Assembly halls hang hoists and manipulators on light crane rails and push them along by hand. With heavy loads that tires people and makes stopping slow. They need a geared motor drive trolley module: a powered tractor that runs on the same enclosed rail, couples to the load's own trolleys and pulls them either way. It carries no load itself.

The rails, up to 30 m long, already hang, so two fitters should put the module in from the rail's end. From the crane's cabinet, the operator must be able to free the drive and push by hand. If power or air fails, the load must stop and stay where it is. A trailing festoon brings the supplies.

The maker builds light crane equipment. It has welding, machining, sheet metal, painting and assembly under one roof, and buys castings, forgings, extrusions, plastics, rubber, gears, drives and pneumatics.

| Item | Target or limit |
|---|---|
| Volume | 500 a year |
| Towed load | 1,000 kg, needing 250 N, both ways |
| Speed | 22 m/min |
| Stop after power loss | within 0.3 m |
| Supply | 400 V three-phase, 250 W drive; air at 5 bar |
| Rail | aluminium, 100 wide outside, 80 x 100 clear inside, slot 24, lips 10 thick |
| Other rails to serve | lips 5 to 16 thick |
| Drive freed | 8 mm clear of the 10 mm lip |
| Coupling | 8 mm pin, about 35 mm under the rail |
| Room | 550 mm along the rail, 370 across, 480 below it |
| Mass | 30 kg |
| Duty | 200 engagements a day, 10 years |
| Surroundings | indoors, 5 to 40 °C, dusty, at times damp |
| Cost of parts | under 900 euros |

The designer's answer:

**What the rail and the load ask**

Rubber on aluminium gives a friction of perhaps 0.5, so 250 N of pull needs at least 500 N on the driving surface. I want about 1.5 times that. At 22 m/min, or 0.37 m/s, 1,000 kg holds 67 J, which the stop must absorb. In 10 years the drive engages about 500,000 times, so the parts that press it on must resist fatigue.

**Getting grip without touching 30 m of rail**

1. *A friction wheel pinches the lip.* A rack would pull without slip, but someone would have to fix 30 m of it overhead. A driven wheel resting on the lip by weight alone gives about 26 kg x 9.81 x 0.5 = 128 N, which is too little. So four rollers run inside the rail and a rubber tyre presses up from below.

2. *One tyre, on one lip.* A tyre across both lips would have to pass through the carrier that hangs in the slot. The 30 mm tyre stands 27 mm beside the rollers' middle plane, almost in line with the roller treads above it, so the pinch closes through the lip.

3. *The motor hangs down.* An in-line motor beyond the gearbox would reach 143 + 246 = 389 mm to one side of the rail, more than the whole width allowed. A right-angle worm gearbox turns the motor downward, where there is room.

**Pressing and freeing the tyre**

4. *The frame rocks on the carrier.* The hinge is 114 mm along the rail from the wheel shaft. On the other side a post runs in a curved slot, whose ends are the stops. An air cylinder on the frame pushes the carrier's arm 69.5 mm beyond the hinge, and this lifts the tyre. A spring alone would press too, but the cabinet couldn't free it.

5. *Two pistons in one body.* At 5 bar, two stages of bore 50 give 1,924 N, or about 1,750 N after seal friction.
   - At the tyre: 1,750 x 69.5 / 114 = 1,070 N.
   - The frame's weight takes about 170 N, by estimate.
   - In the worse direction the pull takes 250 x 35 / 114 = 77 N.
   - About 820 N remain. A harder pull takes more, so with a friction of 0.5 the tyre slips at about 390 N.

   One such piston would leave about 160 N of traction. A single bore of 70 would do, in a fatter body.

6. *The stroke covers the rails.* The gap between rollers and tyre runs from 1.2 to 20.3 mm. With 2.5 mm of squeeze, a 10 mm lip leaves 6 mm for wear, and the freed tyre clears it by 10 mm.

7. *A dry hinge.* Thrust, tyre force and weight add up to 1,924 x 185 / 114 = 3.1 kN. A 16 mm pin in a PTFE-lined bush sees 3,120 / (16 x 11) = 18 MPa and needs no grease in the dust. The tyre stands 27 mm off the thrust line, which makes up to 27 N m of roll. An acetal spool behind the wheel takes it, with about 180 N, and spares the bush.

8. *Two small rollers under the lip.* The centre of mass lies about 20 mm outside the gearbox-side treads, so the freed module would tip with about 5 N m. Two kick-up rollers under the other lip hold it with about 60 N each. They sit in slots and are set 0.3 mm under the lip.

**Turning the wheel and stopping the load**

9. *Motor and gearbox.* A 150 mm wheel at 1,400 / 30 = 47 rpm runs 22 m/min. The pull needs 250 x 0.075 = 19 N m. The motor gives 1.7 x 30 x 0.7 = 35.7 N m, rated as 35. The tyre slips at about 390 N x 0.075 = 29 N m in the worse direction of pull, but at 530 N x 0.075 = 40 N m in the other, so against a jammed load the motor relies on the inverter's overload protection.

10. *A brake on the motor.* The worm can't be trusted to lock. The spring brake of 2 N m makes 60 N m at the wheel, so grip sets the stop: 67 J / 390 N = 0.17 m, or about 0.2 m with the brake's delay. Starting has only 140 N to spare over the pull, so the inverter's ramp should last 3 s.

11. *A shaft held at both ends.* Overhung, 1,000 N on the tyre would put about 3.1 kN on the nearer gearbox bearing. An oval flange bearing beyond the wheel takes up to about 500 N and relieves that bearing. The shaft is C45, 22 mm in the wheel's hub.

12. *Nuts that set the bearing bracket.* On each stud one nut clamps onto the steel post and a second is tightened onto the first. Their faces carry the bracket's moment, so the stud's thread is spared. This fixes the bracket's height, so 2 mm between shaft step and bearing ring takes up the scatter.

**Shapes that 500 a year can pay for**

13. *Folded frame.* Both brackets and the cradle are 4 mm S355, laser cut and bent, and so is the carrier, in 6 mm. In 4 mm its neck beside the hinge would see an estimated stress range of 200 MPa at each engagement, but over 500,000 of them a laser-cut edge is allowed only about 150 MPa. In 6 mm it sees 200 x 4 / 6 = 133 MPa. A cast frame would need patterns, thicker walls and more machining, against both cost and mass. Only the cylinder's yoke and plate are 8 mm.

14. *Tools where they earn their keep.* The 2,000 rollers justify an injection mould. The wheel centre is sand cast, because it fills less than a third of a solid disc. Pins, hub, sleeves and shaft are turned from bar.

15. *Bought.* Worm gearbox, IEC 71 brake motor, cylinder, check valve, flange bearing, sealed ball bearings, pivot bush and kick-up rollers are standard units.

**Supplies on the rocking frame**

16. Everything powered sits on the frame, so no cable or hose crosses the hinge. The festoon plugs into an M23 socket and two 6 mm unions on the cradle. Clips take its pull, and a rope draws it from the carrier's spare eye. A six-core cable feeds motor and brake. A pilot-operated check valve on the cylinder keeps the tyre pressed if the air fails. Nobody could then push the load by hand, or free a person it has pinned, until air returns. So a lever in the crane's cabinet works two 3/2 valves by hand: one vents the pressing line, the other puts stored air on the release line. Both cut their lines off from the 5/2 valve, through whose exhaust the stored air would escape. About 40 m of tube with a bore of 4 mm hold 0.5 l, so a 2 l tank filled to 5 bar through a check valve still gives (2 x 6 + 0.5 x 1) / 2.5 - 1 = 4 bar.

**Making**

- Weld boss, yoke and cylinder plate to the gearbox bracket. Ream the hinge seat through both sheets, then powder coat.
- Weld sleeves and hinge eye into the carrier; ream, then coat. The milled crown stays bare.
- Mould the nylon round the steel roller cores, and the rubber on the finished wheel centre.

**Assembly and service**

1. Bolt motor to gearbox, then add gearbox bracket, keyed shaft, end screw and cradle.
2. Fit socket, unions and studs.
3. Lay the carrier, with its rollers, on pin and post. Add clamp nuts and tail guide.
4. Fit the wheel and lock its ring nut.
5. Tighten the second nuts, then fit the bearing bracket and its set screws.
6. Fit cylinder, pad, valve and tubes.
7. Feed the rollers in from the rail's end and set the kick-up rollers.

For a new tyre, take off the bearing bracket and three screws. The wheel's 54 mm bore passes over the 52 mm ring nut.

**Check against the brief**

| Target | Verdict |
|---|---|
| 500 a year | not shown: mould and pattern only where they pay, but the hours per module have to be worked out |
| 250 N, both ways | to be tested: 390 N if friction is 0.5 |
| 22 m/min; 400 V, 250 W, 5 bar | met: 47 rpm x 0.47 m = 22 m/min; the pull takes 250 x 0.37 / 0.7 = 132 W; the thrust is reckoned at 5 bar |
| Stop in 0.3 m | to be tested: 0.2 m estimated |
| Load stays if power or air fails | to be tested: spring brake and check valve, and how long the cylinder's seals hold the trapped air |
| Rail and lips of 5 to 16 | met: rollers and axles take 68 of 80 mm across and 90 of 100 in height; a 5 mm lip leaves 1.3 mm for wear, a 16 mm lip 4 mm of clearance |
| 8 mm clear when freed | met: 20.3 - 10 = 10 mm, by air from the cabinet |
| Coupling | met: 10 mm holes, 34 mm under the rail |
| Room | met: about 495 of 550 mm along, 329 of 370 across, 430 of 480 below, with the frame dropped |
| Mass 30 kg | met by estimate: about 26 kg; to be weighed |
| Two fitters | met: about 13 kg each, and it enters at the rail's end |
| 10 years' duty | to be tested: 133 MPa at the carrier's neck, by estimate, of about 150 allowed; the welds of hinge eye and yoke, which are allowed less, are still to be worked out |
| Dust and damp | to be tested: sealed ball bearings, dry hinge, coated steel; 5 to 40 °C is met, since standard motors are rated for up to 40 °C |
| 900 euros | not costed; folded sheet and standard drives serve it, but all parts must be priced before release |

These weak spots stay open, and the first and the third need their tests before release:
- The carrier's neck beside the hinge has little to spare, by estimate, and a crack could drop the frame on someone. The carrier must pass a fatigue test, and the frame needs a safety rope, which isn't in the model yet.
- Oil on the lip would cut the pull and lengthen the stop. Below a friction of 250 / 820 = 0.3 the tyre slips, so the lip must be kept free of oil.
- After an air failure the tyre stays pressed until someone pulls the cabinet's lever. The stored air lasts for one release, which has yet to be tried over the longest festoon, and a torn release tube would defeat it. A hand-worked vent on the cylinder, independent of that tube, must be added.
- The drive has no encoder; position comes from switches on the rail.

design.py (build123d, millimetres) builds the pieces and their assembly, and ends with product, the parts list, where each made piece names the folder of its shop programs. Its other words: bodies: what moves as one, the first standing still; joins: how the copies of a body hold; joints: a tree, each at 0 in the pose drawn; stops: copies that meet at the end of a range; couples: gears, screws, belts and cables; followers: pushed along until they touch; cables: drawn only; order: each copy with the way it comes from, and how far; show: about six seconds of the product at work; stands: false if it is held, hung or bolted down; part_of: the larger machine; in_place: wound, tied or threaded where it sits; carries: the load of its use; yearly: how many are made in a year; spec: the ratings, loads, sizes and flows of such a product; lead: screwed in along its way; drives: what moves each axis; tools: tool points with their payload; unit: two parts of one bought reducer or screw. Part 1 of 3:

FILE: design.py
"""Rail tractor: a friction drive trolley for an enclosed crane rail, lying on its side.

x runs along the rail, z along the wheel shaft, and -y is up in service. The air cylinder pushes on the
carrier's right arm, the red frame rocks about the right stud, and the tyre pinches the rail's lip
against the rollers. Two kick-up rollers under the lip keep it upright while the tyre is released."""
import math

from build123d import *


# ---- Sheet
FRAME_STEEL = "structural steel S355"
SHEET = 4
BEND_R = 4
CARRIER_T, CARRIER_BEND_R = 6, 6  # 133 MPa at the neck beside the hinge; 4 thick would make 200
PLATE = 6  # thick washers
YOKE_T = 8  # cylinder bracket and cylinder plate
CUT_PLAY = 0.25  # a side, where a spigot or pilot enters a laser-cut hole
CLEAR = {5: 5.5, 6: 6.6, 8: 9, 10: 11}  # clearance holes, ISO 273 medium

# ---- Worm gearbox, NMRV type: bore 25, spigot 70, four M8 x 10 on 85 on both faces
CENTRES = 50
BOX_W = 85
BOX_LEFT, BOX_RIGHT, BOX_HALF = -66, 84, 65
FOOT_HOLES_X, FOOT_HOLES_Y, FOOT_HOLES_Z = (-46, 64), 40, 35
FOOT_Z, FOOT_SLOT = 26, (10.5, 8.5)
DRUM_R, DRUM_HALF, DRUM_BAND = 52, 32, (2, 11)
FACE_SPIGOT, FACE_PCD, FACE_THREAD = 70, 85, 10
OUTPUT_BORE, OUTPUT_L = 25, 92
COVER_SCREW_R, COVER_FLANGE = 52, 5
CAP_D, CAP_SQUARE = 52, 46
MODULE, TEETH, WORM_D, GEAR_FACE, WORM_HALF = 2.5, 30, 25, 20, 20
OUTPUT_BEARING = (40, 68, 15)  # 6008
BLIND_BEARING = (25, 52, 15)  # 6205
INPUT_BEARING = (30, 55, 13)  # 6006
OUTPUT_BEARING_Z, OUTPUT_SEAL_Z = 17, 36
BLIND_BEARING_Y, INPUT_BEARING_Y, INPUT_SEAL_Y = -56, 47, 66
INPUT_FOOT, INPUT_FLANGE = 6, 8
PLUG_Y, PLUG_Z, PLUG_ACCESS = -22, 4, 20  # oil plug, and the cradle's hole over it

# ---- Brake motor, IEC 71 B14: shaft 14 x 30, spigot 70, four M6 on 85
MOTOR_Y = 96
MOTOR_FLANGE, MOTOR_SPIGOT, MOTOR_PCD = 105, 70, 85
MOTOR_SHAFT, MOTOR_SHAFT_L = 14, 30
MOTOR_D, MOTOR_L = 139, 246
CASE_FROM, CASE_TO, CASE_D, LUG_R, LUG_T = 30, 152, 120, 63, 8
STATOR_D, STATOR_BORE, STATOR_FROM, STATOR_L, STATOR_SLOTS, END_TURNS = 110, 67, 62, 66, 24, 18
MOTOR_BEARING = (15, 35, 11)  # 6202
MOTOR_BEARINGS_AT = (9, 154)
COWL_FROM, COWL_SCREW_AT, FAN_AT = 130, 136, 214
BRAKE_AT, BRAKE_D, BRAKE_PCD, BRAKE_GAP = 171, 87, 72, 0.2  # spring-applied brake, size 06
BRAKE_DISC, BRAKE_ARMATURE, BRAKE_MAGNET = (60, 7), 5, 24
BRAKE_COIL, BRAKE_SPRING = (40, 60, 18), (4.5, 6.5, 16)  # bore, outside, length
ARMATURE_AT = BRAKE_AT + BRAKE_DISC[1] + BRAKE_GAP
MAGNET_AT = ARMATURE_AT + BRAKE_ARMATURE
TERMINAL_FLOOR, TERMINAL_TOP, TERMINAL_W, TERMINAL_AT = 64, 98, 76, 85
TERMINALS, EARTH_AT, LEAD_HOLE_AT = (-16, 0, 16), (29, 90), 56
TERMINAL_ROW, GLAND_X = 89, 83
BRAKE_TERMINALS, BRAKE_ROW, BRAKE_LEAD_X = (-8, 8), 106, 77

# ---- Red frame
BASE_Z = MOTOR_D / 2 - BOX_W / 2 - SHEET
WORM_Z = BASE_Z + SHEET + BOX_W / 2
SHELF_Z = WORM_Z + BOX_W / 2
FRAME_HALF = 53  # both hats, along y
LOW_HALF, LOW_H, LOW_EAR = 89, 55, 137  # gearbox bracket: outside, height, end of the ears
CRADLE_PLAY = 0.5  # a side, for two coats and the bends; the side bolts draw the long walls in
CRADLE_HALF, CRADLE_H = LOW_HALF + CRADLE_PLAY + SHEET, 132
CRADLE_STEP = 90  # above this the walls' front edges step back, clear of the rail
SIDE_BOLT_Y, SIDE_BOLT_Z, SIDE_SLOT = 36, 140, 12
SIDE_BOLTS = [(wall, y) for wall in (-1, 1) for y in (-SIDE_BOLT_Y, SIDE_BOLT_Y)]
PANEL_END, PANEL_FROM, PANEL_TO = 124, 12, 82  # service panel on the cradle's left wall
SOCKET_Y, SOCKET_Z, SOCKET_HOLE, SOCKET_FLATS = 88, 53, 20.5, 19  # M20 panel thread with two flats
UNION_Y, UNION_Z, UNION_HOLE = (79, 109), 90, 14.5  # M14 panel thread
FESTOON_Y, FESTOON_Z = 30, (62, 78)  # screws of the clips that relieve the festoon's cable and tubes
TOP_HALF, TOP_H, TOP_EAR, TOP_EAR_R = 87, 117, 129, 7  # bearing bracket
TOP_EAR_BACK, TOP_LEG, RELIEF = -1, 134, 4

# ---- Studs: the right one is the hinge, the left one runs in a slot
STUD_X, STUD_Y, STUD_L, STUD_UP = 114, -35, 70, 23
BOSS_D, BOSS_H = 19, 7
POST_D = 16  # boss and hinge pin rise through the carrier, so no thread takes its load
PIN_HEAD, PIN_PRESS, PIN_PLAY = (20, 3), 0.05, 0.03
BUSH_D, BUSH_L, BUSH_FLANGE_D, BUSH_FLANGE = 18, 12, 24, 1  # PTFE-lined flanged bush, ISO 3547
HINGE_EYE_H = 7
HINGE_EYE_PILOT = 26
SLIDE_WASHER_D, END_PLAY, GUIDE_PLAY = 32, 0.5, 0.3  # with room for the coats
SLOT_PLAY = 0.75  # a side, for the frame's bends and welds
WASHER_D, WASHER_HOLE, LARGE_WASHER = 38, 10.5, 3
WHEEL_WASHER, WASHER_8, WASHER_10 = 1.6, 1.6, 2
SWING = (-1.9, 7.9)  # degrees of the carrier, from pressed to released: 1.2 to 20.3 between rollers and tyre
NUT_H = {6: 5.2, 8: 6.8, 10: 8.4}
LOW_EAR_Z = SHELF_Z + LOW_H
CARRIER_Z = LOW_EAR_Z + BUSH_FLANGE
CLAMP_Z = CARRIER_Z + CARRIER_T + BUSH_FLANGE + END_PLAY  # the top of the left post; its thick washer ends level with the hinge pin
PIN_Z = CARRIER_Z + CARRIER_T + HINGE_EYE_H + END_PLAY  # the top of the hinge pin; the eye outreaches its bush by 2
JACK_Z = PIN_Z + WASHER_10 + NUT_H[10]  # tight on the clamp nut: the nuts' faces take the bearing bracket's moment off the stud's thread
TOP_EAR_Z = JACK_Z + NUT_H[10] + PLATE
TOP_Z = TOP_EAR_Z + TOP_H

# ---- Carrier
HEAD_HALF, HEAD_FRONT, HEAD_R = 94, -150, 38
LEFT_NECK_R, RIGHT_NECK_R = 15, 35  # from head to arm; the right neck carries the hinge
ARM_FRONT, ARM_BACK, LEFT_END, RIGHT_END = -55, -11, -238, 195
TOW_FIRST, TOW_PITCH, TOW_Y, TOW_D = -225, 25, -36, 10
EYE_AT, EYE_D = (169, -31), 12
NOTCH_X, NOTCH_Y = 174, -21
CROWN_X, CROWN_R = 183.5, 60  # the notch is crowned: the flat pad bears on a line, at 440 MPa
STIFFENER_X, STIFFENER_FROM, STIFFENER_TO, STIFFENER_H = 143, 6, 68, 36
TAIL_HALF, TAIL_Y, TAIL_CORNER = 95, 117, 76  # the bridge behind the wheel
GUIDE_AT, GUIDE_D, GUIDE_CORE, GUIDE_H = (60, 130), 48, 20, 16  # the spool in which the bridge runs
GUIDE_SLEEVE, GUIDE_BORE = 15, 15.25  # a steel spacer in it takes the screw's clamp
WINDOW = [(20, -64, 8), (30, -8, 8), (80, -8, 8), (92, 8, 4), (92, 46, 4), (50, 88, 4)]  # x, y, radius; it narrows before the wheel's hub, which keeps the necks wide
MID_Z = CARRIER_Z + SHEET / 2  # the middle of rollers, rail and thrust; the carrier reaches 2 below it and 4 above

# ---- Rollers
AXLE_X, AXLE_Y = 53, -125
ROLLER_D, ROLLER_W, ROLLER_HUB_D, ROLLER_HUB_H, ROLLER_EYE = 90, 13, 40, 17.5, 24
ROLLER_WALL, RIB_T = 4, 2.5  # thicker ones would leave voids where they meet
ROLLER_WEB, ROLLER_CROWN, ROLLER_SHOULDER = 3.2, 10, 3.5
RIBS, DRAFT = 10, 1
ROLLER_BEARING = (12, 28, 8)  # 6001
ROLLER_SEAT, ROLLER_MOUTH = ROLLER_BEARING[1] - 0.02, ROLLER_SHOULDER + ROLLER_BEARING[2]  # N7, in the steel core
CORE_D, CORE_EYE, CORE_FROM, CORE_TO = 33, 25, 2, 14.5  # knurled, and moulded in
RING_GROOVE = (29.4, 1.3)  # DIN 472, bore 28
SLEEVE_D, SLEEVE_HALF = 16, 20
SLEEVE_COLLAR = (20, 2)
AXLE_D, AXLE_HALF = ROLLER_BEARING[0] - 0.02, 31
CLIP_GROOVE = (11.5, 1.1)  # DIN 471, shaft 12
CLIP_Z = SLEEVE_HALF + ROLLER_BEARING[2]

# ---- Rail, and the kick-up rollers that are set to its lip
RAIL_LIP, RAIL_LIPS = 10, (4, 18)  # as set, for enclosed aluminium rail with a slot of 24; thinnest and thickest that the stroke serves
RUNNING_Y = AXLE_Y + ROLLER_D / 2  # the top of the lip
KICK_X, KICK_ROLLER, KICK_PLAY = 70, (6, 20, 6), 0.3
KICK_SPACER, KICK_WASHER = (6.4, 12, 10), (6.4, 18, 1.6)  # bore, outside, length
KICK_Y, *KICK_SLOT = [RUNNING_Y + lip + KICK_PLAY + KICK_ROLLER[1] / 2 for lip in (RAIL_LIP, *RAIL_LIPS)]
KICK_Z = CARRIER_Z + CARRIER_T + KICK_WASHER[2] + KICK_SPACER[2]

# ---- Wheel and shaft
WHEEL_Z, WHEEL_D, WHEEL_W = 197, 150, 30
RIM_D, RIM_INSIDE = 122, 114
WEB = 6
HUB_D, HUB_UP = 54, 19
HUB_FLANGE_D, HUB_FLANGE, HUB_NECK_D, HUB_DOWN = 98, 8, 44, 27
HUB_SCREW_R, HUB_SCREW_ANGLE = 42, 8
HUB_Z = WHEEL_Z - WEB / 2
RING_D, RING_H, RING_NECK, RING_SLOT, RING_TURN = 52, 11.5, 2.5, (8, 2.5), 15  # ring nut
RING_SCREW_Z, RING_SCREW_ANGLES = 7, (45, 135)
SHAFT_D = 22
SHAFT_TIP_D, SHAFT_COLLAR_D, SHAFT_PLAY = 20, 30, 0.02
SHAFT_Z = WORM_Z + OUTPUT_L / 2  # the shaft's origin: its shoulder on the gearbox's hub
SHAFT_DOWN = OUTPUT_L - 1
SHAFT_COLLAR = HUB_Z - HUB_DOWN - SHAFT_Z  # the shoulder that sets the tyre under the lip
RING_AT = HUB_Z + HUB_UP - SHAFT_Z
LEAD, THREAD_DEPTH, THREAD_GROOVE, THREAD_ANGLE = 4, 0.9, 1.2, 30  # stub trapezoidal thread, right-handed; the groove's width at its root
THREAD_PLAY, THREAD_RELIEF = 0.1, 6  # at root, crest and each flank; the relief lies inside the hub
GEAR_KEY = (8, 7, 63, 4)  # DIN 6885 A: width, height, length, depth in the shaft
HUB_KEY = (6, 6, 32, 3.5)
GEAR_KEY_AT, HUB_KEY_AT = WORM_Z - SHAFT_Z, (SHAFT_COLLAR + RING_AT - THREAD_RELIEF) / 2
KEY_ROOM = 0.3
END_TAP = (10, 22, 27)  # thread, its depth, depth drilled

# ---- Oval flange bearing, bore 20, holes 90 apart
FLANGE_HOLES, FLANGE_L, FLANGE_W, FLANGE_T, FLANGE_H = 90, 112, 60, 10, 23
INSERT_AT, INSERT_FROM, INSERT_TO, INSERT_D = 13, 4, 30, 28
INSERT_SCREW_AT, INSERT_SCREW_ANGLES = 26.5, (295, 55)
FLANGE_Z = TOP_Z - SHEET
STEP_ROOM = 2  # between the shaft's step and the inner ring, for the scatter of both hats and the nuts; the set screws hold the ring
SHAFT_STEP = FLANGE_Z - INSERT_TO - STEP_ROOM - SHAFT_Z
SHAFT_UP = FLANGE_Z - INSERT_FROM - SHAFT_Z

# ---- Two-stage air cylinder and its bracket
CYL_X, CYL_Y, CYL_D, CYL_L, ROD_D = 185, 12, 70, 57, 12
CYL_BORE, STROKE, STROKE_LEFT, PISTON, STAGE_ROD_D = 50, 12.5, 2.3, 4.5, 10
CYL_FRONT, CYL_REAR, CYL_SPIGOT = 8, 5, 2.5
CYL_SQUARE, CYL_COUNTERBORE, WIPER_D = 42, (7.4, 5), 16
CYL_THREAD = 14  # M4 in the barrel's front face and M5 in its rear face
SEAL, COVER_SEAL = (1.8, 1.5, 2.4), (1, 0.75, 1.4)  # cord, groove depth and width
ROD_SEAL_AT, ROD_GUIDE_AT = 2, 5
PORT_AT, PORT_D, PORT_FACE = CYL_FRONT / 2, 5, 34.5  # M5, in the front cover's rim
REAR_PORT_AT, REAR_PORT_D, REAR_PORT_HOLE = (0, -8), 9.73, 18  # G1/8, in the rear cover's face
ELBOW_OUT, ELBOW_L = 9, 20
VALVE_INLET_AT, VALVE_L, BRANCHES_AT = 17, 32, (9, 21)
PAD_D, PAD_H = 18, 8
PAD_STUD, PAD_RUNOUT, PAD_GAP, PAD_NUT = 18, 2, 3, 4  # the gap behind the head sets the pad
ROD_END_Y = NOTCH_Y + PAD_H + PAD_GAP + PAD_NUT
MOUNT_Z, MOUNT_BACK, MOUNT_SQUARE = LOW_EAR_Z - SHEET - YOKE_T, CYL_Y + CYL_L, 53
TONGUE = (24, 7)  # the yoke's tongue in the cylinder plate
YOKE_INSIDE, YOKE_OUTSIDE, YOKE_ELBOW = LOW_HALF + 8, LOW_EAR - 6, 147  # its legs, along x
YOKE_TIPS, YOKE_FRONT, YOKE_BACK = (15, -48), 106, (132, 150)  # left and right, along y
YOKE_PINS, YOKE_PIN_D = [(-STUD_X, 34), (STUD_X, 34)], 8  # they locate it for welding
GUIDE_FLOOR, GUIDE_ROOF = [z - MOUNT_Z - YOKE_T for z in (CARRIER_Z - GUIDE_PLAY, CARRIER_Z + CARRIER_T + GUIDE_PLAY)]  # the spool's groove, over the yoke
TUBE_CLIP_X, TUBE_CLIP_Y = 122, 102
TUBE_D, CABLE_D, CLIP_REACH, CLIP_BAND = 6, 9, 14, 0.8
TUBE_LOOP, CABLE_LOOP = 6.6, 4.5  # inside radius of the clips

# ---- Duty
PULL, PRELOAD, AIR_BAR = 250, 1000, 5  # N at the tow hole, most N at the tyre, at the regulator
TYRE_SQUEEZE = 2.5
ENGAGED = (-RUNNING_Y - WHEEL_D / 2 + TYRE_SQUEEZE - RAIL_LIP) * (CROWN_X - STUD_X) / STUD_X  # the rod's place on the rail

# ---- Standard screws and nuts
CAP_HEAD = {4: (7, 3), 5: (8.5, 4), 6: (10, 5), 8: (13, 6)}  # head, key
BUTTON_HEAD = {4: (7.6, 2.2, 2.5), 6: (10.5, 3.3, 4), 8: (14, 4.4, 5), 10: (17.5, 5.5, 6)}  # head, height, key
ACROSS_FLATS = {6: 10, 8: 13, 10: 16, 14: 21, 20: 30}

UP = (Align.CENTER, Align.CENTER, Align.MIN)
DOWN = (Align.CENTER, Align.CENTER, Align.MAX)


def outline(points, plane=Plane.XY):
    """A closed sketch through corners (u, v) or (u, v, radius)."""
    with BuildSketch(plane) as sketch:
        Polygon(*[p[:2] for p in points], align=None)
        for p in points:
            if len(p) > 2:
                fillet(sketch.vertices().sort_by_distance((p[0], p[1], 0))[0], p[2])
    return sketch.sketch


def section(points):
    """The half section (radius, z) of a round piece."""
    return outline(points, Plane.XZ)


def both_sides(half):
    """Corners on the right, then the same on the left."""
    return [*half, *[(-p[0], *p[1:]) for p in reversed(half)]]


def polar(radius, angle):
    return radius * math.cos(math.radians(angle)), radius * math.sin(math.radians(angle))


def bolt_circle(radius, count, start):
    return [polar(radius, start + k * 360 / count) for k in range(count)]


def square(side):
    return [(u * side / 2, v * side / 2) for u in (-1, 1) for v in (-1, 1)]


def across(y):
    """The x-z plane at y; it extrudes toward -y."""
    return Plane.XZ.offset(-y)


def radial(angle, radius, z):
    """A plane that faces away from the z axis."""
    way = (*polar(1, angle), 0)
    return Plane(origin=(*polar(radius, angle), z), x_dir=(0, 0, 1), z_dir=way)


def folded(outside, inside):
    """The section of a sheet that is bent alike on both sides, from the right halves of its two faces."""
    return [*both_sides(outside[::-1]), *both_sides(inside[::-1])[::-1]]


def hat_section(half, height, ear):
    outer = BEND_R + SHEET
    return folded([(half, 0, outer), (half, height - SHEET, BEND_R), (ear, height - SHEET)], [(half - SHEET, SHEET, BEND_R), (half - SHEET, height, outer), (ear, height)])


def u_section(half, height, sheet=SHEET, bend=BEND_R):
    return folded([(half, 0, bend + sheet), (half, height)], [(half - sheet, sheet, bend), (half - sheet, height)])


def gearbox_face():
    """The holes that take the gearbox's spigot and its four screws."""
    with BuildSketch() as sketch:
        Circle(FACE_SPIGOT / 2 + CUT_PLAY)
        with Locations(*bolt_circle(FACE_PCD / 2, 4, 45)):
            Circle(CLEAR[8] / 2)
    return sketch.sketch


def side_holes(half, base):
    """Where the side bolts enter the walls of a channel that stands on z = base."""
    return [Plane(origin=(wall * half, y, SIDE_BOLT_Z - base), x_dir=(0, 0, 1), z_dir=(wall, 0, 0)) for wall, y in SIDE_BOLTS]


def socket_hole():
    """Its flats keep the socket from turning."""
    with BuildSketch() as sketch:
        Circle(SOCKET_HOLE / 2)
        Rectangle(SOCKET_FLATS, SOCKET_FLATS + 3, mode=Mode.INTERSECT)
    return sketch.sketch


# ======================================== Frame ========================================

def make_bearing_bracket():
    """Crown on z = 0. The front of each leg is bent out as an ear; its back runs on straight."""
    with BuildPart() as part:
        extrude(outline(hat_section(TOP_HALF, TOP_H, TOP_EAR), across(TOP_EAR_BACK)), FRAME_HALF + TOP_EAR_BACK)
        fillet([e for e in part.edges().filter_by(Axis.Z) if abs(e.center().X) > TOP_EAR - 1], TOP_EAR_R)
        extrude(outline(u_section(TOP_HALF, TOP_LEG), across(FRAME_HALF)), FRAME_HALF - TOP_EAR_BACK)
        with BuildSketch(Plane.YZ):  # bend relief
            with Locations((TOP_EAR_BACK + RELIEF / 2, TOP_H - SHEET - BEND_R - RELIEF / 2 + TOP_H / 2)):
                SlotCenterToCenter(TOP_H, RELIEF, rotation=90)
        extrude(amount=TOP_HALF, both=True, mode=Mode.SUBTRACT)
        with Locations((-FLANGE_HOLES / 2, 0), (FLANGE_HOLES / 2, 0)):
            Hole(CLEAR[8] / 2)
        with Locations((-STUD_X, STUD_Y), (STUD_X, STUD_Y)):
            Hole(CLEAR[10] / 2)
    return part.part


def make_gearbox_bracket():
    """The lower hat: the gearbox hangs under its shelf, the studs stand on its ears."""
    with BuildPart() as part:
        extrude(outline(hat_section(LOW_HALF, LOW_H, LOW_EAR), across(0)), FRAME_HALF, both=True)
        fillet([e for e in part.edges().filter_by(Axis.Z) if abs(e.center().X) > LOW_EAR - 1], 3)
        extrude(gearbox_face(), SHEET, mode=Mode.SUBTRACT)
        with Locations((-STUD_X, STUD_Y)):
            Hole(POST_D / 2 + CUT_PLAY)
        with Locations((STUD_X, STUD_Y)):
            Hole(POST_D / 2)  # H7, in line with the yoke
        with Locations(*YOKE_PINS):
            Hole(YOKE_PIN_D / 2)
        with Locations(*side_holes(LOW_HALF, SHELF_Z)):
            Hole(CLEAR[8] / 2, depth=SHEET)
    return part.part


def cradle_wall(foot):
    """The corners (y, height) of a wall, from this height up."""
    step = BOX_HALF - FRAME_HALF
    return [(-BOX_HALF, foot), (-BOX_HALF, CRADLE_STEP, 6), (-FRAME_HALF, CRADLE_STEP + step, 6), (-FRAME_HALF, CRADLE_H, 6), (BOX_HALF, CRADLE_H, 6), (BOX_HALF, foot)]


def make_cradle():
    """It slides over the gearbox bracket's round bends, and its slots leave the height to the gearbox."""
    with BuildPart() as part:
        extrude(outline(u_section(CRADLE_HALF, CRADLE_H), across(0)), BOX_HALF, both=True)
        extrude(outline(cradle_wall(0), Plane.YZ), CRADLE_HALF, both=True, mode=Mode.INTERSECT)
        panel = [(BOX_HALF, PANEL_FROM), (PANEL_END, PANEL_FROM, 6), (PANEL_END, PANEL_TO, 6), (BOX_HALF, PANEL_TO)]
        extrude(outline(panel, Plane.YZ.offset(-CRADLE_HALF)), SHEET)
        extrude(gearbox_face(), SHEET, mode=Mode.SUBTRACT)
        with BuildSketch(*side_holes(CRADLE_HALF, BASE_Z)):
            SlotOverall(SIDE_SLOT, CLEAR[8])
        extrude(amount=-SHEET, mode=Mode.SUBTRACT)
        with Locations(Plane.YZ.offset(CRADLE_HALF)):
            with Locations((PLUG_Y, WORM_Z + PLUG_Z - BASE_Z)):
                Hole(PLUG_ACCESS / 2, depth=SHEET)
        with BuildSketch(Plane.YZ.offset(-CRADLE_HALF)):
            with Locations((SOCKET_Y, SOCKET_Z - BASE_Z)):
                add(socket_hole())
            with Locations(*[(y, UNION_Z - BASE_Z) for y in UNION_Y]):
                Circle(UNION_HOLE / 2)
            with Locations(*[(FESTOON_Y, z - BASE_Z) for z in FESTOON_Z]):
                Circle(3)  # M6
        extrude(amount=SHEET, mode=Mode.SUBTRACT)
    return part.part


def make_cylinder_bracket():
    """A flat yoke under both ears. Its right leg carries the thrust, and the moment of its offset, straight to the hinge pin; the left leg takes the twist off the walls."""
    seat, right, (wide, long) = MOUNT_BACK + YOKE_T, CYL_X + MOUNT_SQUARE / 2 - 5, TONGUE
    tongue = [(CYL_X - wide / 2, seat), (CYL_X - wide / 2, seat - long, 1), (CYL_X + wide / 2, seat - long, 1), (CYL_X + wide / 2, seat)]
    with BuildPart() as part:
        extrude(outline([(YOKE_INSIDE, YOKE_TIPS[1], 13), (YOKE_OUTSIDE, YOKE_TIPS[1], 13), (YOKE_OUTSIDE, ARM_BACK - 12, 20), (YOKE_ELBOW, CYL_Y, 20),
                         (YOKE_ELBOW, seat, 8), *tongue, (right, seat), (right, seat + 24, 10), (YOKE_ELBOW, YOKE_BACK[1], 40), (-YOKE_OUTSIDE, YOKE_BACK[0], 30),
                         (-YOKE_OUTSIDE, YOKE_TIPS[0], 3), (-YOKE_INSIDE, YOKE_TIPS[0], 3), (-YOKE_INSIDE, YOKE_FRONT, 12), (YOKE_INSIDE, YOKE_FRONT, 20)]), YOKE_T)
        with Locations((STUD_X, STUD_Y)):
            Hole(POST_D / 2)  # H7, in line with the ear
        with Locations(*YOKE_PINS):
            Hole(YOKE_PIN_D / 2)
        with Locations(GUIDE_AT):
            Hole(5)  # M10
        with Locations((TUBE_CLIP_X, TUBE_CLIP_Y)):
            Hole(3)  # M6
    return part.part


def cylinder_plate_blank():
    with BuildSketch() as sketch:
        RectangleRounded(MOUNT_SQUARE, MOUNT_SQUARE, (MOUNT_SQUARE - CYL_SQUARE) / 2)
        with Locations((0, MID_Z - MOUNT_Z - YOKE_T / 2)):
            Rectangle(TONGUE[0] + CUT_PLAY, YOKE_T + CUT_PLAY, mode=Mode.SUBTRACT)
        with Locations(REAR_PORT_AT):
            Circle(REAR_PORT_HOLE / 2, mode=Mode.SUBTRACT)
    return sketch.sketch


def make_cylinder_plate():
    """It sits on the yoke's tongue, against its edge; the cylinder's rear cover stands on it."""
    with BuildPart() as part:
        extrude(cylinder_plate_blank(), YOKE_T)
        with Locations(*square(CYL_SQUARE)):
            Hole(CLEAR[5] / 2)
    return part.part


def make_stud_boss():
    """Welded under the left ear, and tapped M10 after that. Its post is longer than the carrier and both slide washers are thick, so the carrier stays free."""
    top, radius = CLAMP_Z - LOW_EAR_Z + SHEET, POST_D / 2
    with BuildPart() as part:
        revolve(section([(5, -BOSS_H), (BOSS_D / 2 - 1, -BOSS_H), (BOSS_D / 2, 1 - BOSS_H), (BOSS_D / 2, 0), (radius, 0), (radius, top - 0.4), (radius - 0.4, top), (5, top)]))
    return part.part


def make_hinge_pin():
    """Pressed up through yoke and ear to its head, on z = 0; the journal stands above them. Tapped M10 for the stud."""
    (head_d, head), grip, top = PIN_HEAD, YOKE_T + SHEET, PIN_Z - MOUNT_Z
    seat, journal = (POST_D + PIN_PRESS) / 2, (POST_D - PIN_PLAY) / 2
    with BuildPart() as part:
        revolve(section([(5, -head), (head_d / 2 - 0.5, -head), (head_d / 2, 0.5 - head), (head_d / 2, 0), (seat, 0), (seat, grip - 1), (journal, grip - 0.5),
                         (journal, top - 0.8), (journal - 0.4, top), (5, top)]))
    return part.part


def make_slide_washer():
    return ring(POST_D + 2 * CUT_PLAY, SLIDE_WASHER_D, BUSH_FLANGE)


def make_tail_guide():
    """A spool on the yoke. The carrier's bridge runs in its groove, which keeps the frame's roll moment off the hinge."""
    radius, core, bore = GUIDE_D / 2, GUIDE_CORE / 2, GUIDE_BORE / 2
    with BuildPart() as part:
        revolve(section([(bore, 0), (radius, 0), (radius, GUIDE_FLOOR), (core, GUIDE_FLOOR), (core, GUIDE_ROOF), (radius, GUIDE_ROOF), (radius, GUIDE_H - 0.5),
                         (radius - 0.5, GUIDE_H), (bore, GUIDE_H)]))
    return part.part


def flat_washer(thickness):
    with BuildPart() as part:
        Cylinder(WASHER_D / 2, thickness, align=UP)
        Hole(WASHER_HOLE / 2)
    return part.part


def make_thick_washer():
    return flat_washer(PLATE)


def make_large_washer():
    return flat_washer(LARGE_WASHER)


# ======================================== Carrier and rollers ========================================

def arm_crown(stock):
    """The end of the right arm, where the pad bears."""
    with BuildSketch() as sketch:
        with Locations((CROWN_X, NOTCH_Y - CROWN_R)):
            Circle(CROWN_R + stock)
        add(outline([(NOTCH_X, EYE_AT[1]), (RIGHT_END, EYE_AT[1]), (RIGHT_END, ARM_BACK), (NOTCH_X, ARM_BACK)]), mode=Mode.INTERSECT)
    return sketch.sketch


def carrier_web(crown_stock=0):
    """The carrier's flat face, without the two stiffeners."""
    side = STIFFENER_X - CARRIER_T - CARRIER_BEND_R
    with BuildSketch() as sketch:
        add(outline([(-HEAD_HALF, HEAD_FRONT, HEAD_R), (HEAD_HALF, HEAD_FRONT, HEAD_R), (HEAD_HALF, ARM_FRONT, RIGHT_NECK_R), (RIGHT_END, ARM_FRONT, 5),
                     (RIGHT_END, EYE_AT[1]), (NOTCH_X, EYE_AT[1]), (NOTCH_X, ARM_BACK, 2), (side, ARM_BACK, 10), (side, TAIL_CORNER, 8),
                     (TAIL_HALF, TAIL_Y, 12), (-TAIL_HALF, TAIL_Y, 12), (-side, TAIL_CORNER, 8), (-side, ARM_BACK, 10), (LEFT_END, ARM_BACK, 2),
                     (LEFT_END, ARM_FRONT, 2), (-HEAD_HALF, ARM_FRONT, LEFT_NECK_R)]))
        add(arm_crown(crown_stock))
        fillet([sketch.vertices().sort_by_distance((x, NOTCH_Y, 0))[0] for x in (NOTCH_X, RIGHT_END)], 2)
        add(outline(both_sides(WINDOW)), mode=Mode.SUBTRACT)
        with Locations(*[(TOW_FIRST + k * TOW_PITCH, TOW_Y) for k in range(3)]):
            Circle(TOW_D / 2, mode=Mode.SUBTRACT)
        with Locations(EYE_AT):
            Circle(EYE_D / 2, mode=Mode.SUBTRACT)
        with Locations((-AXLE_X, AXLE_Y), (AXLE_X, AXLE_Y)):
            Circle(SLEEVE_D / 2 + CUT_PLAY, mode=Mode.SUBTRACT)
        with Locations((STUD_X, STUD_Y)):
            Circle(HINGE_EYE_PILOT / 2 + CUT_PLAY, mode=Mode.SUBTRACT)
        with Locations(*[(x, sum(KICK_SLOT) / 2) for x in (-KICK_X, KICK_X)]):
            SlotCenterToCenter(KICK_SLOT[1] - KICK_SLOT[0], CLEAR[6], rotation=90, mode=Mode.SUBTRACT)
        add(stud_slot(), mode=Mode.SUBTRACT)
    return sketch.sketch


def stud_slot():
    """The left post's way about the hinge; the slot's ends are the stops."""
    half, play = POST_D / 2 + SLOT_PLAY, math.degrees(SLOT_PLAY / (2 * STUD_X))
    start, end = 180 - SWING[1] + play, 180 - SWING[0] - play

    def at(radius, angle):
        return Vector(STUD_X, STUD_Y) + Vector(*polar(radius, angle))

    with BuildSketch() as sketch:
        with BuildLine():
            outer = CenterArc((STUD_X, STUD_Y), 2 * STUD_X + half, start, end - start)
            inner = CenterArc((STUD_X, STUD_Y), 2 * STUD_X - half, start, end - start)
            ThreePointArc(outer @ 0, at(2 * STUD_X, start) + Vector(*polar(half, start - 90)), inner @ 0)
            ThreePointArc(outer @ 1, at(2 * STUD_X, end) + Vector(*polar(half, end + 90)), inner @ 1)
        make_face()
    return sketch.sketch


def make_carrier_plate():
    with BuildPart() as part:
        extrude(outline(u_section(STIFFENER_X, STIFFENER_H, CARRIER_T, CARRIER_BEND_R), across(STIFFENER_TO)), STIFFENER_TO - STIFFENER_FROM)
        fillet(part.edges().filter_by(Axis.X).group_by(Axis.Z)[-1], 2)
        Box(2 * (STIFFENER_X - CARRIER_T - CARRIER_BEND_R), 2 * TAIL_Y, CARRIER_T, align=UP, mode=Mode.SUBTRACT)
        extrude(carrier_web(), CARRIER_T)
    return part.part


def make_hinge_eye():
    """Welded into the carrier, whose top lies on z = 0, and reamed after that. It gives the bush its whole length: 3.1 kN make 18 MPa."""
    bore, radius, pilot = BUSH_D / 2, WASHER_D / 2, HINGE_EYE_PILOT / 2
    with BuildPart() as part:
        revolve(section([(bore + 0.5, -CARRIER_T), (pilot - 0.4, -CARRIER_T), (pilot, 0.4 - CARRIER_T), (pilot, 0), (radius, 0), (radius, HINGE_EYE_H - 0.4),
                         (radius - 0.4, HINGE_EYE_H), (bore, HINGE_EYE_H), (bore, 0.5 - CARRIER_T)]))
    return part.part


def make_axle_sleeve():
    """Welded through the carrier and reamed after that; its ends set the rollers' gauge."""
    radius, bore, (collar_d, collar) = SLEEVE_D / 2, ROLLER_BEARING[0] / 2, SLEEVE_COLLAR
    with BuildPart() as part:
        revolve(section([(bore + 0.4, -SLEEVE_HALF), (radius - 0.3, -SLEEVE_HALF), (radius, 0.3 - SLEEVE_HALF), (radius, -SHEET / 2 - collar),
                         (collar_d / 2, -SHEET / 2 - collar), (collar_d / 2, -SHEET / 2), (radius, -SHEET / 2), (radius, SLEEVE_HALF - 0.3),
                         (radius - 0.3, SLEEVE_HALF), (bore + 0.4, SLEEVE_HALF), (bore, SLEEVE_HALF - 0.4), (bore, 0.4 - SLEEVE_HALF)]))
    return part.part


def make_roller_axle():
    radius, (groove_d, groove) = AXLE_D / 2, CLIP_GROOVE
    with BuildPart() as part:
        revolve(section([(0, 0), (radius, 0), (radius, CLIP_Z), (groove_d / 2, CLIP_Z), (groove_d / 2, CLIP_Z + groove), (radius, CLIP_Z + groove),
                         (radius, AXLE_HALF - 0.4), (radius - 0.4, AXLE_HALF), (0, AXLE_HALF)]))
        mirror(about=Plane.XY)
    return part.part


def make_roller_core():
    """The steel seat that the nylon is moulded round; damp and creep leave its fit alone. The bearing is pressed in from outside, onto a shoulder, and a circlip keeps it there."""
    radius, seat, eye = CORE_D / 2, ROLLER_SEAT / 2, CORE_EYE / 2
    groove, lip = RING_GROOVE[0] / 2, ROLLER_MOUTH + RING_GROOVE[1]
    with BuildPart() as part:
        revolve(section([(eye, CORE_FROM), (radius, CORE_FROM), (radius, CORE_TO), (seat + 0.3, CORE_TO), (seat, CORE_TO - 0.8), (seat, lip), (groove, lip),
                         (groove, ROLLER_MOUTH), (seat, ROLLER_MOUTH), (seat, ROLLER_SHOULDER), (eye, ROLLER_SHOULDER)]))
    return part.part


def make_roller():
    """The face toward the carrier lies on z = 0. The mould parts at the web, so the tread's draft is a crown over it: 520 N make 14 MPa of tension in the rim."""
    radius, hub, core, mouth = ROLLER_D / 2, ROLLER_HUB_D / 2, CORE_D / 2, ROLLER_SEAT / 2 + 0.3
    rim, web_top, slope = radius - ROLLER_WALL, ROLLER_W - 1, math.tan(math.radians(DRAFT))
    tread = [(radius - ROLLER_CROWN * slope, 0, 1.2), (radius, ROLLER_CROWN), (radius - (ROLLER_W - ROLLER_CROWN) * slope, ROLLER_W, 1.2)]
    with BuildPart() as part:
        revolve(section([(ROLLER_EYE / 2, 0), *tread, (rim - 1, ROLLER_W), (hub + 1, ROLLER_HUB_H - 1),
                         (hub - 0.5, ROLLER_HUB_H, 1.5), (mouth + 0.1, ROLLER_HUB_H, 1), (mouth, CORE_TO), (core, CORE_TO), (core, CORE_FROM), (ROLLER_EYE / 2, CORE_FROM)]))
        with PolarLocations(0, RIBS):
            add(roller_pocket(hub, rim, web_top - ROLLER_WEB, -1), mode=Mode.SUBTRACT)
        with PolarLocations(0, RIBS, 180 / RIBS):  # the outer ribs stand between the inner ones, so no two cross at the web
            add(roller_pocket(hub, rim, web_top, 1), mode=Mode.SUBTRACT)
    return part.part


def roller_pocket(hub, rim, floor, way):
    """The room between two ribs, from the web outward."""
    half = RIB_T / 2
    with BuildPart() as pocket:
        with BuildSketch(Plane.XY.offset(floor)) as sketch:
            Circle(rim)
            Circle(hub, mode=Mode.SUBTRACT)
            with PolarLocations(0, 2, angular_range=720 / RIBS):
                Rectangle(2 * ROLLER_D, RIB_T, mode=Mode.SUBTRACT)
            add(outline([(0, 0), (ROLLER_D, 0), polar(ROLLER_D, 360 / RIBS)]), mode=Mode.INTERSECT)
            fillet(sketch.vertices(), 0.7 * half)
        extrude(amount=ROLLER_W, dir=(0, 0, way), taper=-DRAFT)
        fillet(pocket.edges().group_by(Axis.Z)[0 if way > 0 else -1], 0.6 * half)
    return pocket.part


# ======================================== Wheel and shaft ========================================

def key_outline(key, at, plane):
    with BuildSketch(plane) as sketch:
        with Locations((0, at)):
            SlotOverall(key[2], key[0], rotation=90)
    return sketch.sketch


def thread_turn(root, crest, width):
    """One turn of the thread's groove, from z = 0 on +x. It is this wide at its root, and runs out past the crest."""
    past = crest + math.copysign(0.3, crest - root)
    flank = abs(past - root) * math.tan(math.radians(THREAD_ANGLE / 2))
    with BuildPart() as turn:
        with BuildLine() as path:
            Helix(LEAD, LEAD, root)
        with BuildSketch(Plane.XZ):
            Polygon((root, -width / 2), (past, -width / 2 - flank), (past, width / 2 + flank), (root, width / 2), align=None)
        sweep(path=path.line, is_frenet=True)
    return turn.part


THREAD_CREST = (SHAFT_D - SHAFT_PLAY) / 2
THREAD_ROOT = THREAD_CREST - THREAD_DEPTH
THREAD_FROM = RING_AT - LEAD * (1.5 + RING_TURN / 360)  # where the groove crosses +x, so that the nut's ridge lies in it
RING_THREAD_GROOVE = LEAD - THREAD_GROOVE - 2 * (THREAD_DEPTH + THREAD_PLAY) * math.tan(math.radians(THREAD_ANGLE / 2)) + 2 * THREAD_PLAY


def shaft_blank():
    """As turned, before thread and keyways."""
    low, collar, tip = (OUTPUT_BORE - SHAFT_PLAY) / 2, SHAFT_COLLAR_D / 2, (SHAFT_TIP_D - SHAFT_PLAY / 2) / 2
    thread, tapped, drilled = END_TAP
    core, relief = thread / 2 - 0.75, RING_AT - THREAD_RELIEF
    with BuildPart() as part:
        revolve(section([(0, drilled - SHAFT_DOWN + core * math.tan(math.radians(31))), (core, drilled - SHAFT_DOWN), (core, tapped - SHAFT_DOWN),
                         (thread / 2, tapped - SHAFT_DOWN), (thread / 2, math.tan(math.radians(60)) - SHAFT_DOWN), (thread / 2 + 1, -SHAFT_DOWN),
                         (low - 1, -SHAFT_DOWN), (low, 1 - SHAFT_DOWN), (low, 0, 0.5), (collar, 0), (collar, SHAFT_COLLAR - 0.5), (collar - 0.5, SHAFT_COLLAR),
                         (THREAD_CREST, SHAFT_COLLAR, 1), (THREAD_CREST, relief), (tip, relief), (tip, RING_AT), (THREAD_CREST, RING_AT),
                         (THREAD_CREST, SHAFT_STEP - 0.3), (THREAD_CREST - 0.3, SHAFT_STEP), (tip, SHAFT_STEP), (tip, SHAFT_UP - 1), (tip - 1, SHAFT_UP), (0, SHAFT_UP)]))
    return part.part


def make_drive_shaft():
    """z = 0 is the shoulder that the end screw draws onto the gearbox's hub. The ring nut draws the wheel's hub onto the other one."""
    turn = thread_turn(THREAD_ROOT, THREAD_CREST, THREAD_GROOVE)
    with BuildPart() as part:
        add(shaft_blank())
        for k in range(1, math.ceil((SHAFT_STEP - THREAD_FROM) / LEAD) + 1):
            with Locations((0, 0, THREAD_FROM + k * LEAD)):
                add(turn, mode=Mode.SUBTRACT)
        extrude(key_outline(GEAR_KEY, GEAR_KEY_AT, across(OUTPUT_BORE / 2)), GEAR_KEY[3], mode=Mode.SUBTRACT)
        extrude(key_outline(HUB_KEY, HUB_KEY_AT, across(SHAFT_D / 2)), HUB_KEY[3], mode=Mode.SUBTRACT)
    return part.part


def make_wheel_hub():
    """z = 0 is the flange's face, on which the wheel's web lies."""
    bore, pilot, flange, neck = SHAFT_D / 2, HUB_D / 2 - 0.02, HUB_FLANGE_D / 2, HUB_NECK_D / 2
    with BuildPart() as part:
        revolve(section([(bore + 1.2, -HUB_DOWN), (neck - 0.5, -HUB_DOWN), (neck, 0.5 - HUB_DOWN), (neck, -HUB_FLANGE, 2), (flange - 0.5, -HUB_FLANGE),
                         (flange, 0.5 - HUB_FLANGE), (flange, -0.5), (flange - 0.5, 0), (pilot, 0, 0.6), (pilot, HUB_UP - 1), (pilot - 1, HUB_UP),
                         (bore + 0.5, HUB_UP), (bore, HUB_UP - 0.5), (bore, 1.2 - HUB_DOWN)]))
        Box(HUB_KEY[0], bore - HUB_KEY[3] + HUB_KEY[1] + KEY_ROOM, 2 * HUB_DOWN, align=(Align.CENTER, Align.MIN, Align.CENTER), mode=Mode.SUBTRACT)
        with PolarLocations(HUB_SCREW_R, 3, HUB_SCREW_ANGLE):
            Hole(3)  # M6
    return part.part


def make_wheel_centre():
    rim, inside, half, bore = RIM_D / 2, RIM_INSIDE / 2, WHEEL_W / 2, HUB_D / 2
    with BuildPart() as part:
        revolve(section([(bore, 0), (rim, 0), (rim, half), (inside + 0.5, half), (inside, half - 0.5), (inside - 1.5, WEB / 2, 3),
                         (bore + 0.7, WEB / 2), (bore, WEB / 2 - 0.7)]))
        mirror(about=Plane.XY)
        with PolarLocations(HUB_SCREW_R, 3, HUB_SCREW_ANGLE):
            Hole(CLEAR[6] / 2)
    return part.part


def make_tyre():
    """Vulcanised on the wheel centre; the mould parts round the middle of the tread, and leaves its line there."""
    rim, tread, half = RIM_D / 2, WHEEL_D / 2, WHEEL_W / 2
    with BuildPart() as part:
        revolve(section([(rim, 0), (tread, 0), (tread, 0.25), (tread - 0.2, 0.5), (tread - 0.4, half - 1, 1), (rim + 3.5, half), (rim + 2.5, half - 0.8), (rim + 1.5, half - 0.8), (rim + 1, half), (rim, half)]))
        mirror(about=Plane.XY)
    return part.part


def ring_nut_blank():
    bore, radius, neck, mouth = THREAD_ROOT + THREAD_PLAY, RING_D / 2, HUB_NECK_D / 2, THREAD_CREST + 0.3
    with BuildPart() as part:
        revolve(section([(mouth, 0), (neck, 0), (neck, RING_NECK), (radius - 0.5, RING_NECK), (radius, RING_NECK + 0.5), (radius, RING_H - 0.5),
                         (radius - 0.5, RING_H), (mouth, RING_H), (bore, RING_H - 0.5), (bore, 0.5)]))
    return part.part


def make_ring_nut():
    """A face spanner in its slot draws it onto the hub, with 40 N m; two brass-tipped set screws lock it."""
    turn = thread_turn(THREAD_CREST + THREAD_PLAY, THREAD_ROOT + THREAD_PLAY, RING_THREAD_GROOVE)
    with BuildPart() as part:
        add(ring_nut_blank())
        for k in range(-1, math.ceil(RING_H / LEAD) + 1):
            with Locations((0, 0, k * LEAD)):
                add(turn, mode=Mode.SUBTRACT)
        with Locations((0, 0, RING_H)):
            Box(2 * RING_D, *RING_SLOT, align=DOWN, mode=Mode.SUBTRACT)
        with Locations(*[radial(a, 0, RING_SCREW_Z) for a in RING_SCREW_ANGLES]):
            Cylinder(2.5, RING_D, align=UP, mode=Mode.SUBTRACT)  # M5
    return part.part


def make_push_pad():
    """Its flat, hardened face, on z = 0, bears on the crown of the carrier's arm, greased; its M8 stud goes into the piston rod, and runs out without an undercut."""
    radius, end = PAD_D / 2, PAD_H + PAD_STUD
    with BuildPart() as part:
        revolve(section([(0, 0), (radius - 0.5, 0), (radius, 0.5), (radius, PAD_H - 0.5), (radius - 0.5, PAD_H), (4, PAD_H, 0.5), (4, end - 0.8), (3.2, end), (0, end)]))
    return part.part


# ======================================== Bought: worm gearbox ========================================
# Case, cover and input flange are drawn about the output axis, the rest about their own axes.

def ring(bore, outside, width):
    with BuildPart() as part:
        Cylinder(outside / 2, width, align=UP)
        Hole(bore / 2)
    return part.part


def inner_ring(bearing):
    bore, outside, width = bearing
    pitch, ball = (bore + outside) / 4, 0.14 * (outside - bore)
    with BuildPart() as part:
        add(ring(bore, 2 * pitch - 1.2 * ball, width))
        with Locations((0, 0, width / 2)):
            Torus(pitch, ball + 0.04, mode=Mode.SUBTRACT)
    return part.part


def outer_ring(bearing, balls):
    """With its balls and their cage."""
    bore, outside, width = bearing
    pitch, ball = (bore + outside) / 4, 0.14 * (outside - bore)
    with BuildPart() as part:
        add(ring(2 * pitch + 1.2 * ball, outside, width))
        with Locations((0, 0, width / 2 - ball / 2)):
            add(ring(2 * pitch - 0.6 * ball, 2 * pitch + 0.6 * ball, ball))
        with Locations((0, 0, width / 2)):
            with PolarLocations(pitch, balls, 180 / balls):
                Sphere(ball, rotation=(0, 0, 90))
    return part.part


def lip_seal(bore, outside, width):
    """Drawn free: lip and rim press. Its back lies on z = width, away from the oil."""
    lip, rim = bore / 2 - 0.8, outside / 2 + 0.15
    with BuildPart() as part:
        revolve(section([(rim, 0), (rim, width), (lip + 1.4, width), (lip + 1.4, 3.6), (lip, 2.2), (lip, 1.4), (lip + 1, 0.4),
                         (lip + 3.2, 0.4), (lip + 3.2, width - 2), (rim - 2, width - 2), (rim - 2, 0)]))
    return part.part


def worm_plane(y):
    """Square to the worm at y, in the gearbox's coordinates; it extrudes toward the motor."""
    return Plane(origin=(CENTRES, y, 0), x_dir=(1, 0, 0), z_dir=(0, 1, 0))


COVER_SCREWS = bolt_circle(COVER_SCREW_R, 8, 22.5)
FACE_SCREWS = bolt_circle(FACE_PCD / 2, 4, 45)
CAP_EARS = square(CAP_SQUARE)
NAMEPLATE_X, NAMEPLATE_Y, NAMEPLATE = -10, -54, (19, 26)

def make_gearbox_case():
    face, tube = BOX_W / 2, CAP_D / 2 + 4
    with BuildPart() as part:
        Cylinder(DRUM_R, 2 * DRUM_HALF)
        with Locations((0, 0, DRUM_HALF - DRUM_BAND[1]), (0, 0, -DRUM_HALF)):  # a band round each end of the drum
            Cylinder(DRUM_R + DRUM_BAND[0], DRUM_BAND[1], align=UP)
        with Locations(*[(x, y, -DRUM_HALF) for x, y in COVER_SCREWS]):
            Cylinder(5.5, 13, align=UP)
        with Locations((0, 0, DRUM_HALF)):
            Cylinder(FACE_SPIGOT / 2 + 5, face - DRUM_HALF, align=UP)
            Cylinder(FACE_SPIGOT / 2, face - DRUM_HALF + 2.5, align=UP)
            with Locations(*FACE_SCREWS):
                Cylinder(8, face - DRUM_HALF, align=UP)
        with BuildSketch(worm_plane(-BOX_HALF)):  # the worm's tube
            Circle(tube)
        extrude(amount=2 * BOX_HALF)
        for y in (-BOX_HALF, BOX_HALF - 18):  # its ends, with four ears each
            with BuildSketch(worm_plane(y)):
                Circle(tube + (1.5 if y > 0 else 0))
                with Locations(*CAP_EARS):
                    Circle(6.5)
            extrude(amount=18)
        for v in (-1, 1):  # feet, on both faces and at both ends
            left = [(BOX_LEFT, v * BOX_HALF), (BOX_LEFT + 33, v * BOX_HALF), (BOX_LEFT + 33, v * 50), (BOX_LEFT + 20, v * 40), (BOX_LEFT + 8, v * 32), (BOX_LEFT, v * 32)]
            right = [(BOX_RIGHT, v * BOX_HALF), (BOX_RIGHT - 30, v * BOX_HALF), (BOX_RIGHT - 30, v * 32), (BOX_RIGHT, v * 32)]
            for z in (-face, FOOT_Z):
                extrude(outline(left, Plane.XY.offset(z)), face - FOOT_Z)
                extrude(outline(right, Plane.XY.offset(z)), face - FOOT_Z)
        for z in (-face, FOOT_Z):  # rails between the feet
            with Locations((BOX_LEFT, 0, z), (BOX_RIGHT - 7, 0, z)):
                Box(7, 2 * BOX_HALF, face - FOOT_Z, align=(Align.MIN, Align.CENTER, Align.MIN))
        for x in (BOX_LEFT + 5, BOX_LEFT + 15, BOX_LEFT + 31):  # cooling ribs
            with Locations((x, 0, 0)):
                Box(3.5, 2 * BOX_HALF - 10, 2 * FOOT_Z)
        with Locations((BOX_LEFT + 3.25, 0, FOOT_Z - 2), (BOX_LEFT + 3.25, 0, 2 - FOOT_Z)):
            Box(30, 2 * BOX_HALF - 12, 4, align=(Align.MIN, Align.CENTER, Align.CENTER))
        with Locations((BOX_LEFT + 5, -44, 0), (BOX_LEFT + 5, 44, 0)):
            Box(34, 3, 2 * FOOT_Z, align=(Align.MIN, Align.CENTER, Align.CENTER))
        with Locations((BOX_RIGHT - 5, 0, 0)):
            Box(5, 2 * BOX_HALF, 2 * FOOT_Z)
        with Locations((NAMEPLATE_X, NAMEPLATE_Y, 0)):  # pad for the rating plate
            Box(NAMEPLATE[0] + 6, 14, NAMEPLATE[1] + 6, align=(Align.CENTER, Align.MIN, Align.CENTER))
        with Locations(across(NAMEPLATE_Y - 1)):  # undrilled boss for a level plug
            with Locations((NAMEPLATE_X + 22, 0)):
                Cylinder(8, 12, align=DOWN)
                Cylinder(5.5, 3, align=DOWN, mode=Mode.SUBTRACT)
        # inside
        revolve(section([(0, -face), (44, -face), (44, OUTPUT_BEARING_Z - 2), (OUTPUT_BEARING[1] / 2, OUTPUT_BEARING_Z - 2), (OUTPUT_BEARING[1] / 2, DRUM_HALF),
                         (31, DRUM_HALF), (31, BOX_W), (0, BOX_W)]), mode=Mode.SUBTRACT)
        blind, seat = BLIND_BEARING[1] / 2, INPUT_BEARING[1] / 2
        bores = [(0, -BOX_HALF), (blind, -BOX_HALF), (blind, BLIND_BEARING_Y - 2), (blind + 1.5, BLIND_BEARING_Y - 2), (blind + 1.5, BLIND_BEARING_Y), (blind, BLIND_BEARING_Y),
                 (blind, BLIND_BEARING_Y + BLIND_BEARING[2]), (22.5, BLIND_BEARING_Y + BLIND_BEARING[2]), (22.5, INPUT_BEARING_Y), (seat, INPUT_BEARING_Y), (seat, BOX_HALF), (0, BOX_HALF)]
        revolve(outline([(CENTRES + r, y) for r, y in bores]), axis=Axis((CENTRES, 0, 0), (0, 1, 0)), mode=Mode.SUBTRACT)
        with Locations(*[(x, y, face) for x, y in FACE_SCREWS]):
            Cylinder(4, FACE_THREAD, align=DOWN, mode=Mode.SUBTRACT)  # M8
        with Locations(*[(x, y, -DRUM_HALF) for x, y in COVER_SCREWS]):
            Cylinder(2.5, 8, align=UP, mode=Mode.SUBTRACT)
        for y in (-BOX_HALF, BOX_HALF - 12):
            with Locations(worm_plane(y)):
                with Locations(*CAP_EARS):
                    Cylinder(3, 12, align=UP, mode=Mode.SUBTRACT)
            with BuildSketch(across(y + 12)):
                with Locations(*[(x, z) for x in FOOT_HOLES_X for z in (-FOOT_HOLES_Z, FOOT_HOLES_Z)]):
                    SlotOverall(*FOOT_SLOT, rotation=90)
            extrude(amount=12, mode=Mode.SUBTRACT)
        for x in (BOX_LEFT, BOX_RIGHT - 10):
            with Locations(*[Plane(origin=(x, y, z), z_dir=(1, 0, 0)) for y in (-FOOT_HOLES_Y, FOOT_HOLES_Y) for z in (-FOOT_HOLES_Z, FOOT_HOLES_Z)]):
                Cylinder(4.25, 10, align=UP, mode=Mode.SUBTRACT)
        with Locations(Plane(origin=(BOX_RIGHT, PLUG_Y, PLUG_Z), z_dir=(1, 0, 0))):
            Cylinder(9, 8, align=DOWN)
            Cylinder(6, 16, align=DOWN, mode=Mode.SUBTRACT)
    return part.part


def make_gearbox_cover():
    face, seat = BOX_W / 2, OUTPUT_BEARING[1] / 2
    with BuildPart() as part:
        with BuildSketch(Plane.XY.offset(-DRUM_HALF)):
            Circle(DRUM_R - 1)
            with Locations(*COVER_SCREWS):
                Circle(5.5)
        extrude(amount=-COVER_FLANGE)
        revolve(section([(0, -face - 2.5), (FACE_SPIGOT / 2, -face - 2.5), (FACE_SPIGOT / 2, -face), (FACE_SPIGOT / 2 + 5, -face), (FACE_SPIGOT / 2 + 5, -DRUM_HALF),
                         (44, -DRUM_HALF), (44, -24), (seat + 3, -24), (seat + 3, -OUTPUT_BEARING_Z), (0, -OUTPUT_BEARING_Z)]))
        with Locations(*[(x, y, -face) for x, y in FACE_SCREWS]):
            Cylinder(8, face - DRUM_HALF, align=UP)
            Cylinder(4, FACE_THREAD, align=UP, mode=Mode.SUBTRACT)  # M8
        revolve(section([(0, -BOX_W), (31, -BOX_W), (31, -DRUM_HALF), (seat, -DRUM_HALF), (seat, 0), (0, 0)]), mode=Mode.SUBTRACT)
        with Locations(*COVER_SCREWS):
            Hole(2.75)
    return part.part


def make_input_flange():
    """z = 0 lies on the case."""
    end, spigot = MOTOR_Y - BOX_HALF, INPUT_BEARING_Y + INPUT_BEARING[2] - BOX_HALF
    with BuildPart() as part:
        with BuildSketch():
            RectangleRounded(CAP_SQUARE + 14, CAP_SQUARE + 14, 7)
            with Locations(*CAP_EARS):
                Circle(CLEAR[6] / 2, mode=Mode.SUBTRACT)
        extrude(amount=INPUT_FOOT)
        revolve(section([(0, spigot), (INPUT_BEARING[1] / 2, spigot), (INPUT_BEARING[1] / 2, 0), (27, 0), (27, end - INPUT_FLANGE, 3), (MOTOR_FLANGE / 2, end - INPUT_FLANGE, 1),
                         (MOTOR_FLANGE / 2, end), (0, end)]))
        revolve(section([(0, spigot), (23.5, spigot), (23.5, end - 3), (MOTOR_SPIGOT / 2 + 0.02, end - 3), (MOTOR_SPIGOT / 2 + 0.02, end), (0, end)]), mode=Mode.SUBTRACT)
        with Locations((0, 0, end)):
            with PolarLocations(MOTOR_PCD / 2, 4):
                Hole(CLEAR[6] / 2, depth=INPUT_FLANGE)
    return part.part


def make_worm():
    """Single start, right-handed. Its hollow end takes the motor's shaft and key."""
    lead, slope = math.pi * MODULE, math.tan(math.radians(20))
    pitch, tip, root = WORM_D / 2, WORM_D / 2 + MODULE, WORM_D / 2 - 1.2 * MODULE
    blind, shoulder, seat, end = BLIND_BEARING[0] / 2, BLIND_BEARING_Y + BLIND_BEARING[2], INPUT_BEARING[0] / 2, MOTOR_Y - 4
    bottom = MOTOR_Y - MOTOR_SHAFT_L - 2
    with BuildPart() as turn:
        with BuildLine() as path:
            Helix(lead, lead, pitch)
        with BuildSketch(Plane.XZ):
            Polygon(*[(r, v * (lead / 4 + (r - pitch) * slope)) for r, v in ((root, -1), (tip + 0.5, -1), (tip + 0.5, 1), (root, 1))], align=None)
        sweep(path=path.line, is_frenet=True)
    with BuildPart() as part:
        revolve(section([(0, BLIND_BEARING_Y), (blind, BLIND_BEARING_Y), (blind, shoulder), (blind + 3, shoulder), (blind + 3, shoulder + 4), (root - 0.5, shoulder + 8),
                         (root - 0.5, -WORM_HALF), (tip, -WORM_HALF), (tip, WORM_HALF), (root - 0.5, WORM_HALF), (root - 0.5, INPUT_BEARING_Y - 12),
                         (seat + 2.5, INPUT_BEARING_Y - 5), (seat + 2.5, INPUT_BEARING_Y), (seat, INPUT_BEARING_Y), (seat, end), (MOTOR_SHAFT / 2 + 0.5, end),
                         (MOTOR_SHAFT / 2 + 0.01, end - 0.5), (MOTOR_SHAFT / 2 + 0.01, bottom), (0, bottom)]))
        for k in range(-4, 3):
            with Locations((0, 0, (k + 0.5) * lead)):
                add(turn.part, mode=Mode.SUBTRACT)
        with Locations((0, 0, bottom)):
            Box(9.3, 5, MOTOR_SHAFT_L, align=(Align.MIN, Align.CENTER, Align.MIN), mode=Mode.SUBTRACT)
    return part.part


def gear_outline(plane, turned):
    """Involute teeth, 20 degrees, with 0.4 of backlash."""
    pitch, pressure = MODULE * TEETH / 2, math.radians(20)
    base, tip, root = pitch * math.cos(pressure), pitch + MODULE, pitch - 1.25 * MODULE

    def half(radius):
        angle = math.acos(min(base / radius, 1))
        return math.degrees((math.pi * MODULE / 2 - 0.4) / (2 * pitch) + math.tan(pressure) - pressure - math.tan(angle) + angle)

    with BuildSketch(plane) as sketch:
        with BuildLine():
            for k in range(TEETH):
                middle, step = turned + k * 360 / TEETH, 360 / TEETH
                for v in (-1, 1):
                    ThreePointArc(*[polar(r, middle + v * half(r)) for r in (root, pitch, tip)])
                Line(polar(tip, middle - half(tip)), polar(tip, middle + half(tip)))
                Line(polar(root, middle + half(root)), polar(root, middle + step - half(root)))
        make_face()
    return sketch.sketch


def make_worm_wheel():
    """The bronze rim, cast on the hub."""
    twist = math.degrees(GEAR_FACE * (MODULE / WORM_D) / (MODULE * TEETH / 2))
    with BuildPart() as part:
        loft([gear_outline(Plane.XY.offset(v * GEAR_FACE / 2), v * twist / 2) for v in (-1, 1)], ruled=True)
        Hole(28)
    return part.part


def make_output_hub():
    bore, seat, end = OUTPUT_BORE / 2, OUTPUT_BEARING[0] / 2, OUTPUT_L / 2
    with BuildPart() as part:
        revolve(section([(bore, 0), (28, 0), (28, GEAR_FACE / 2), (seat + 3, GEAR_FACE / 2), (seat + 3, OUTPUT_BEARING_Z), (seat, OUTPUT_BEARING_Z), (seat, end - 0.5),
                         (seat - 0.5, end), (bore + 0.8, end), (bore, end - 0.8)]))
        mirror(about=Plane.XY)
        Box(GEAR_KEY[0], bore - GEAR_KEY[3] + GEAR_KEY[1] + KEY_ROOM, OUTPUT_L, align=(Align.CENTER, Align.MIN, Align.CENTER), mode=Mode.SUBTRACT)
    return part.part


def make_end_cap():
    with BuildPart() as part:
        revolve(section([(0, 0), (CAP_D / 2, 0, 0.8), (CAP_D / 2, 7), (CAP_D / 2 - 2, 7), (CAP_D / 2 - 2, 2), (0, 2)]))
    return part.part
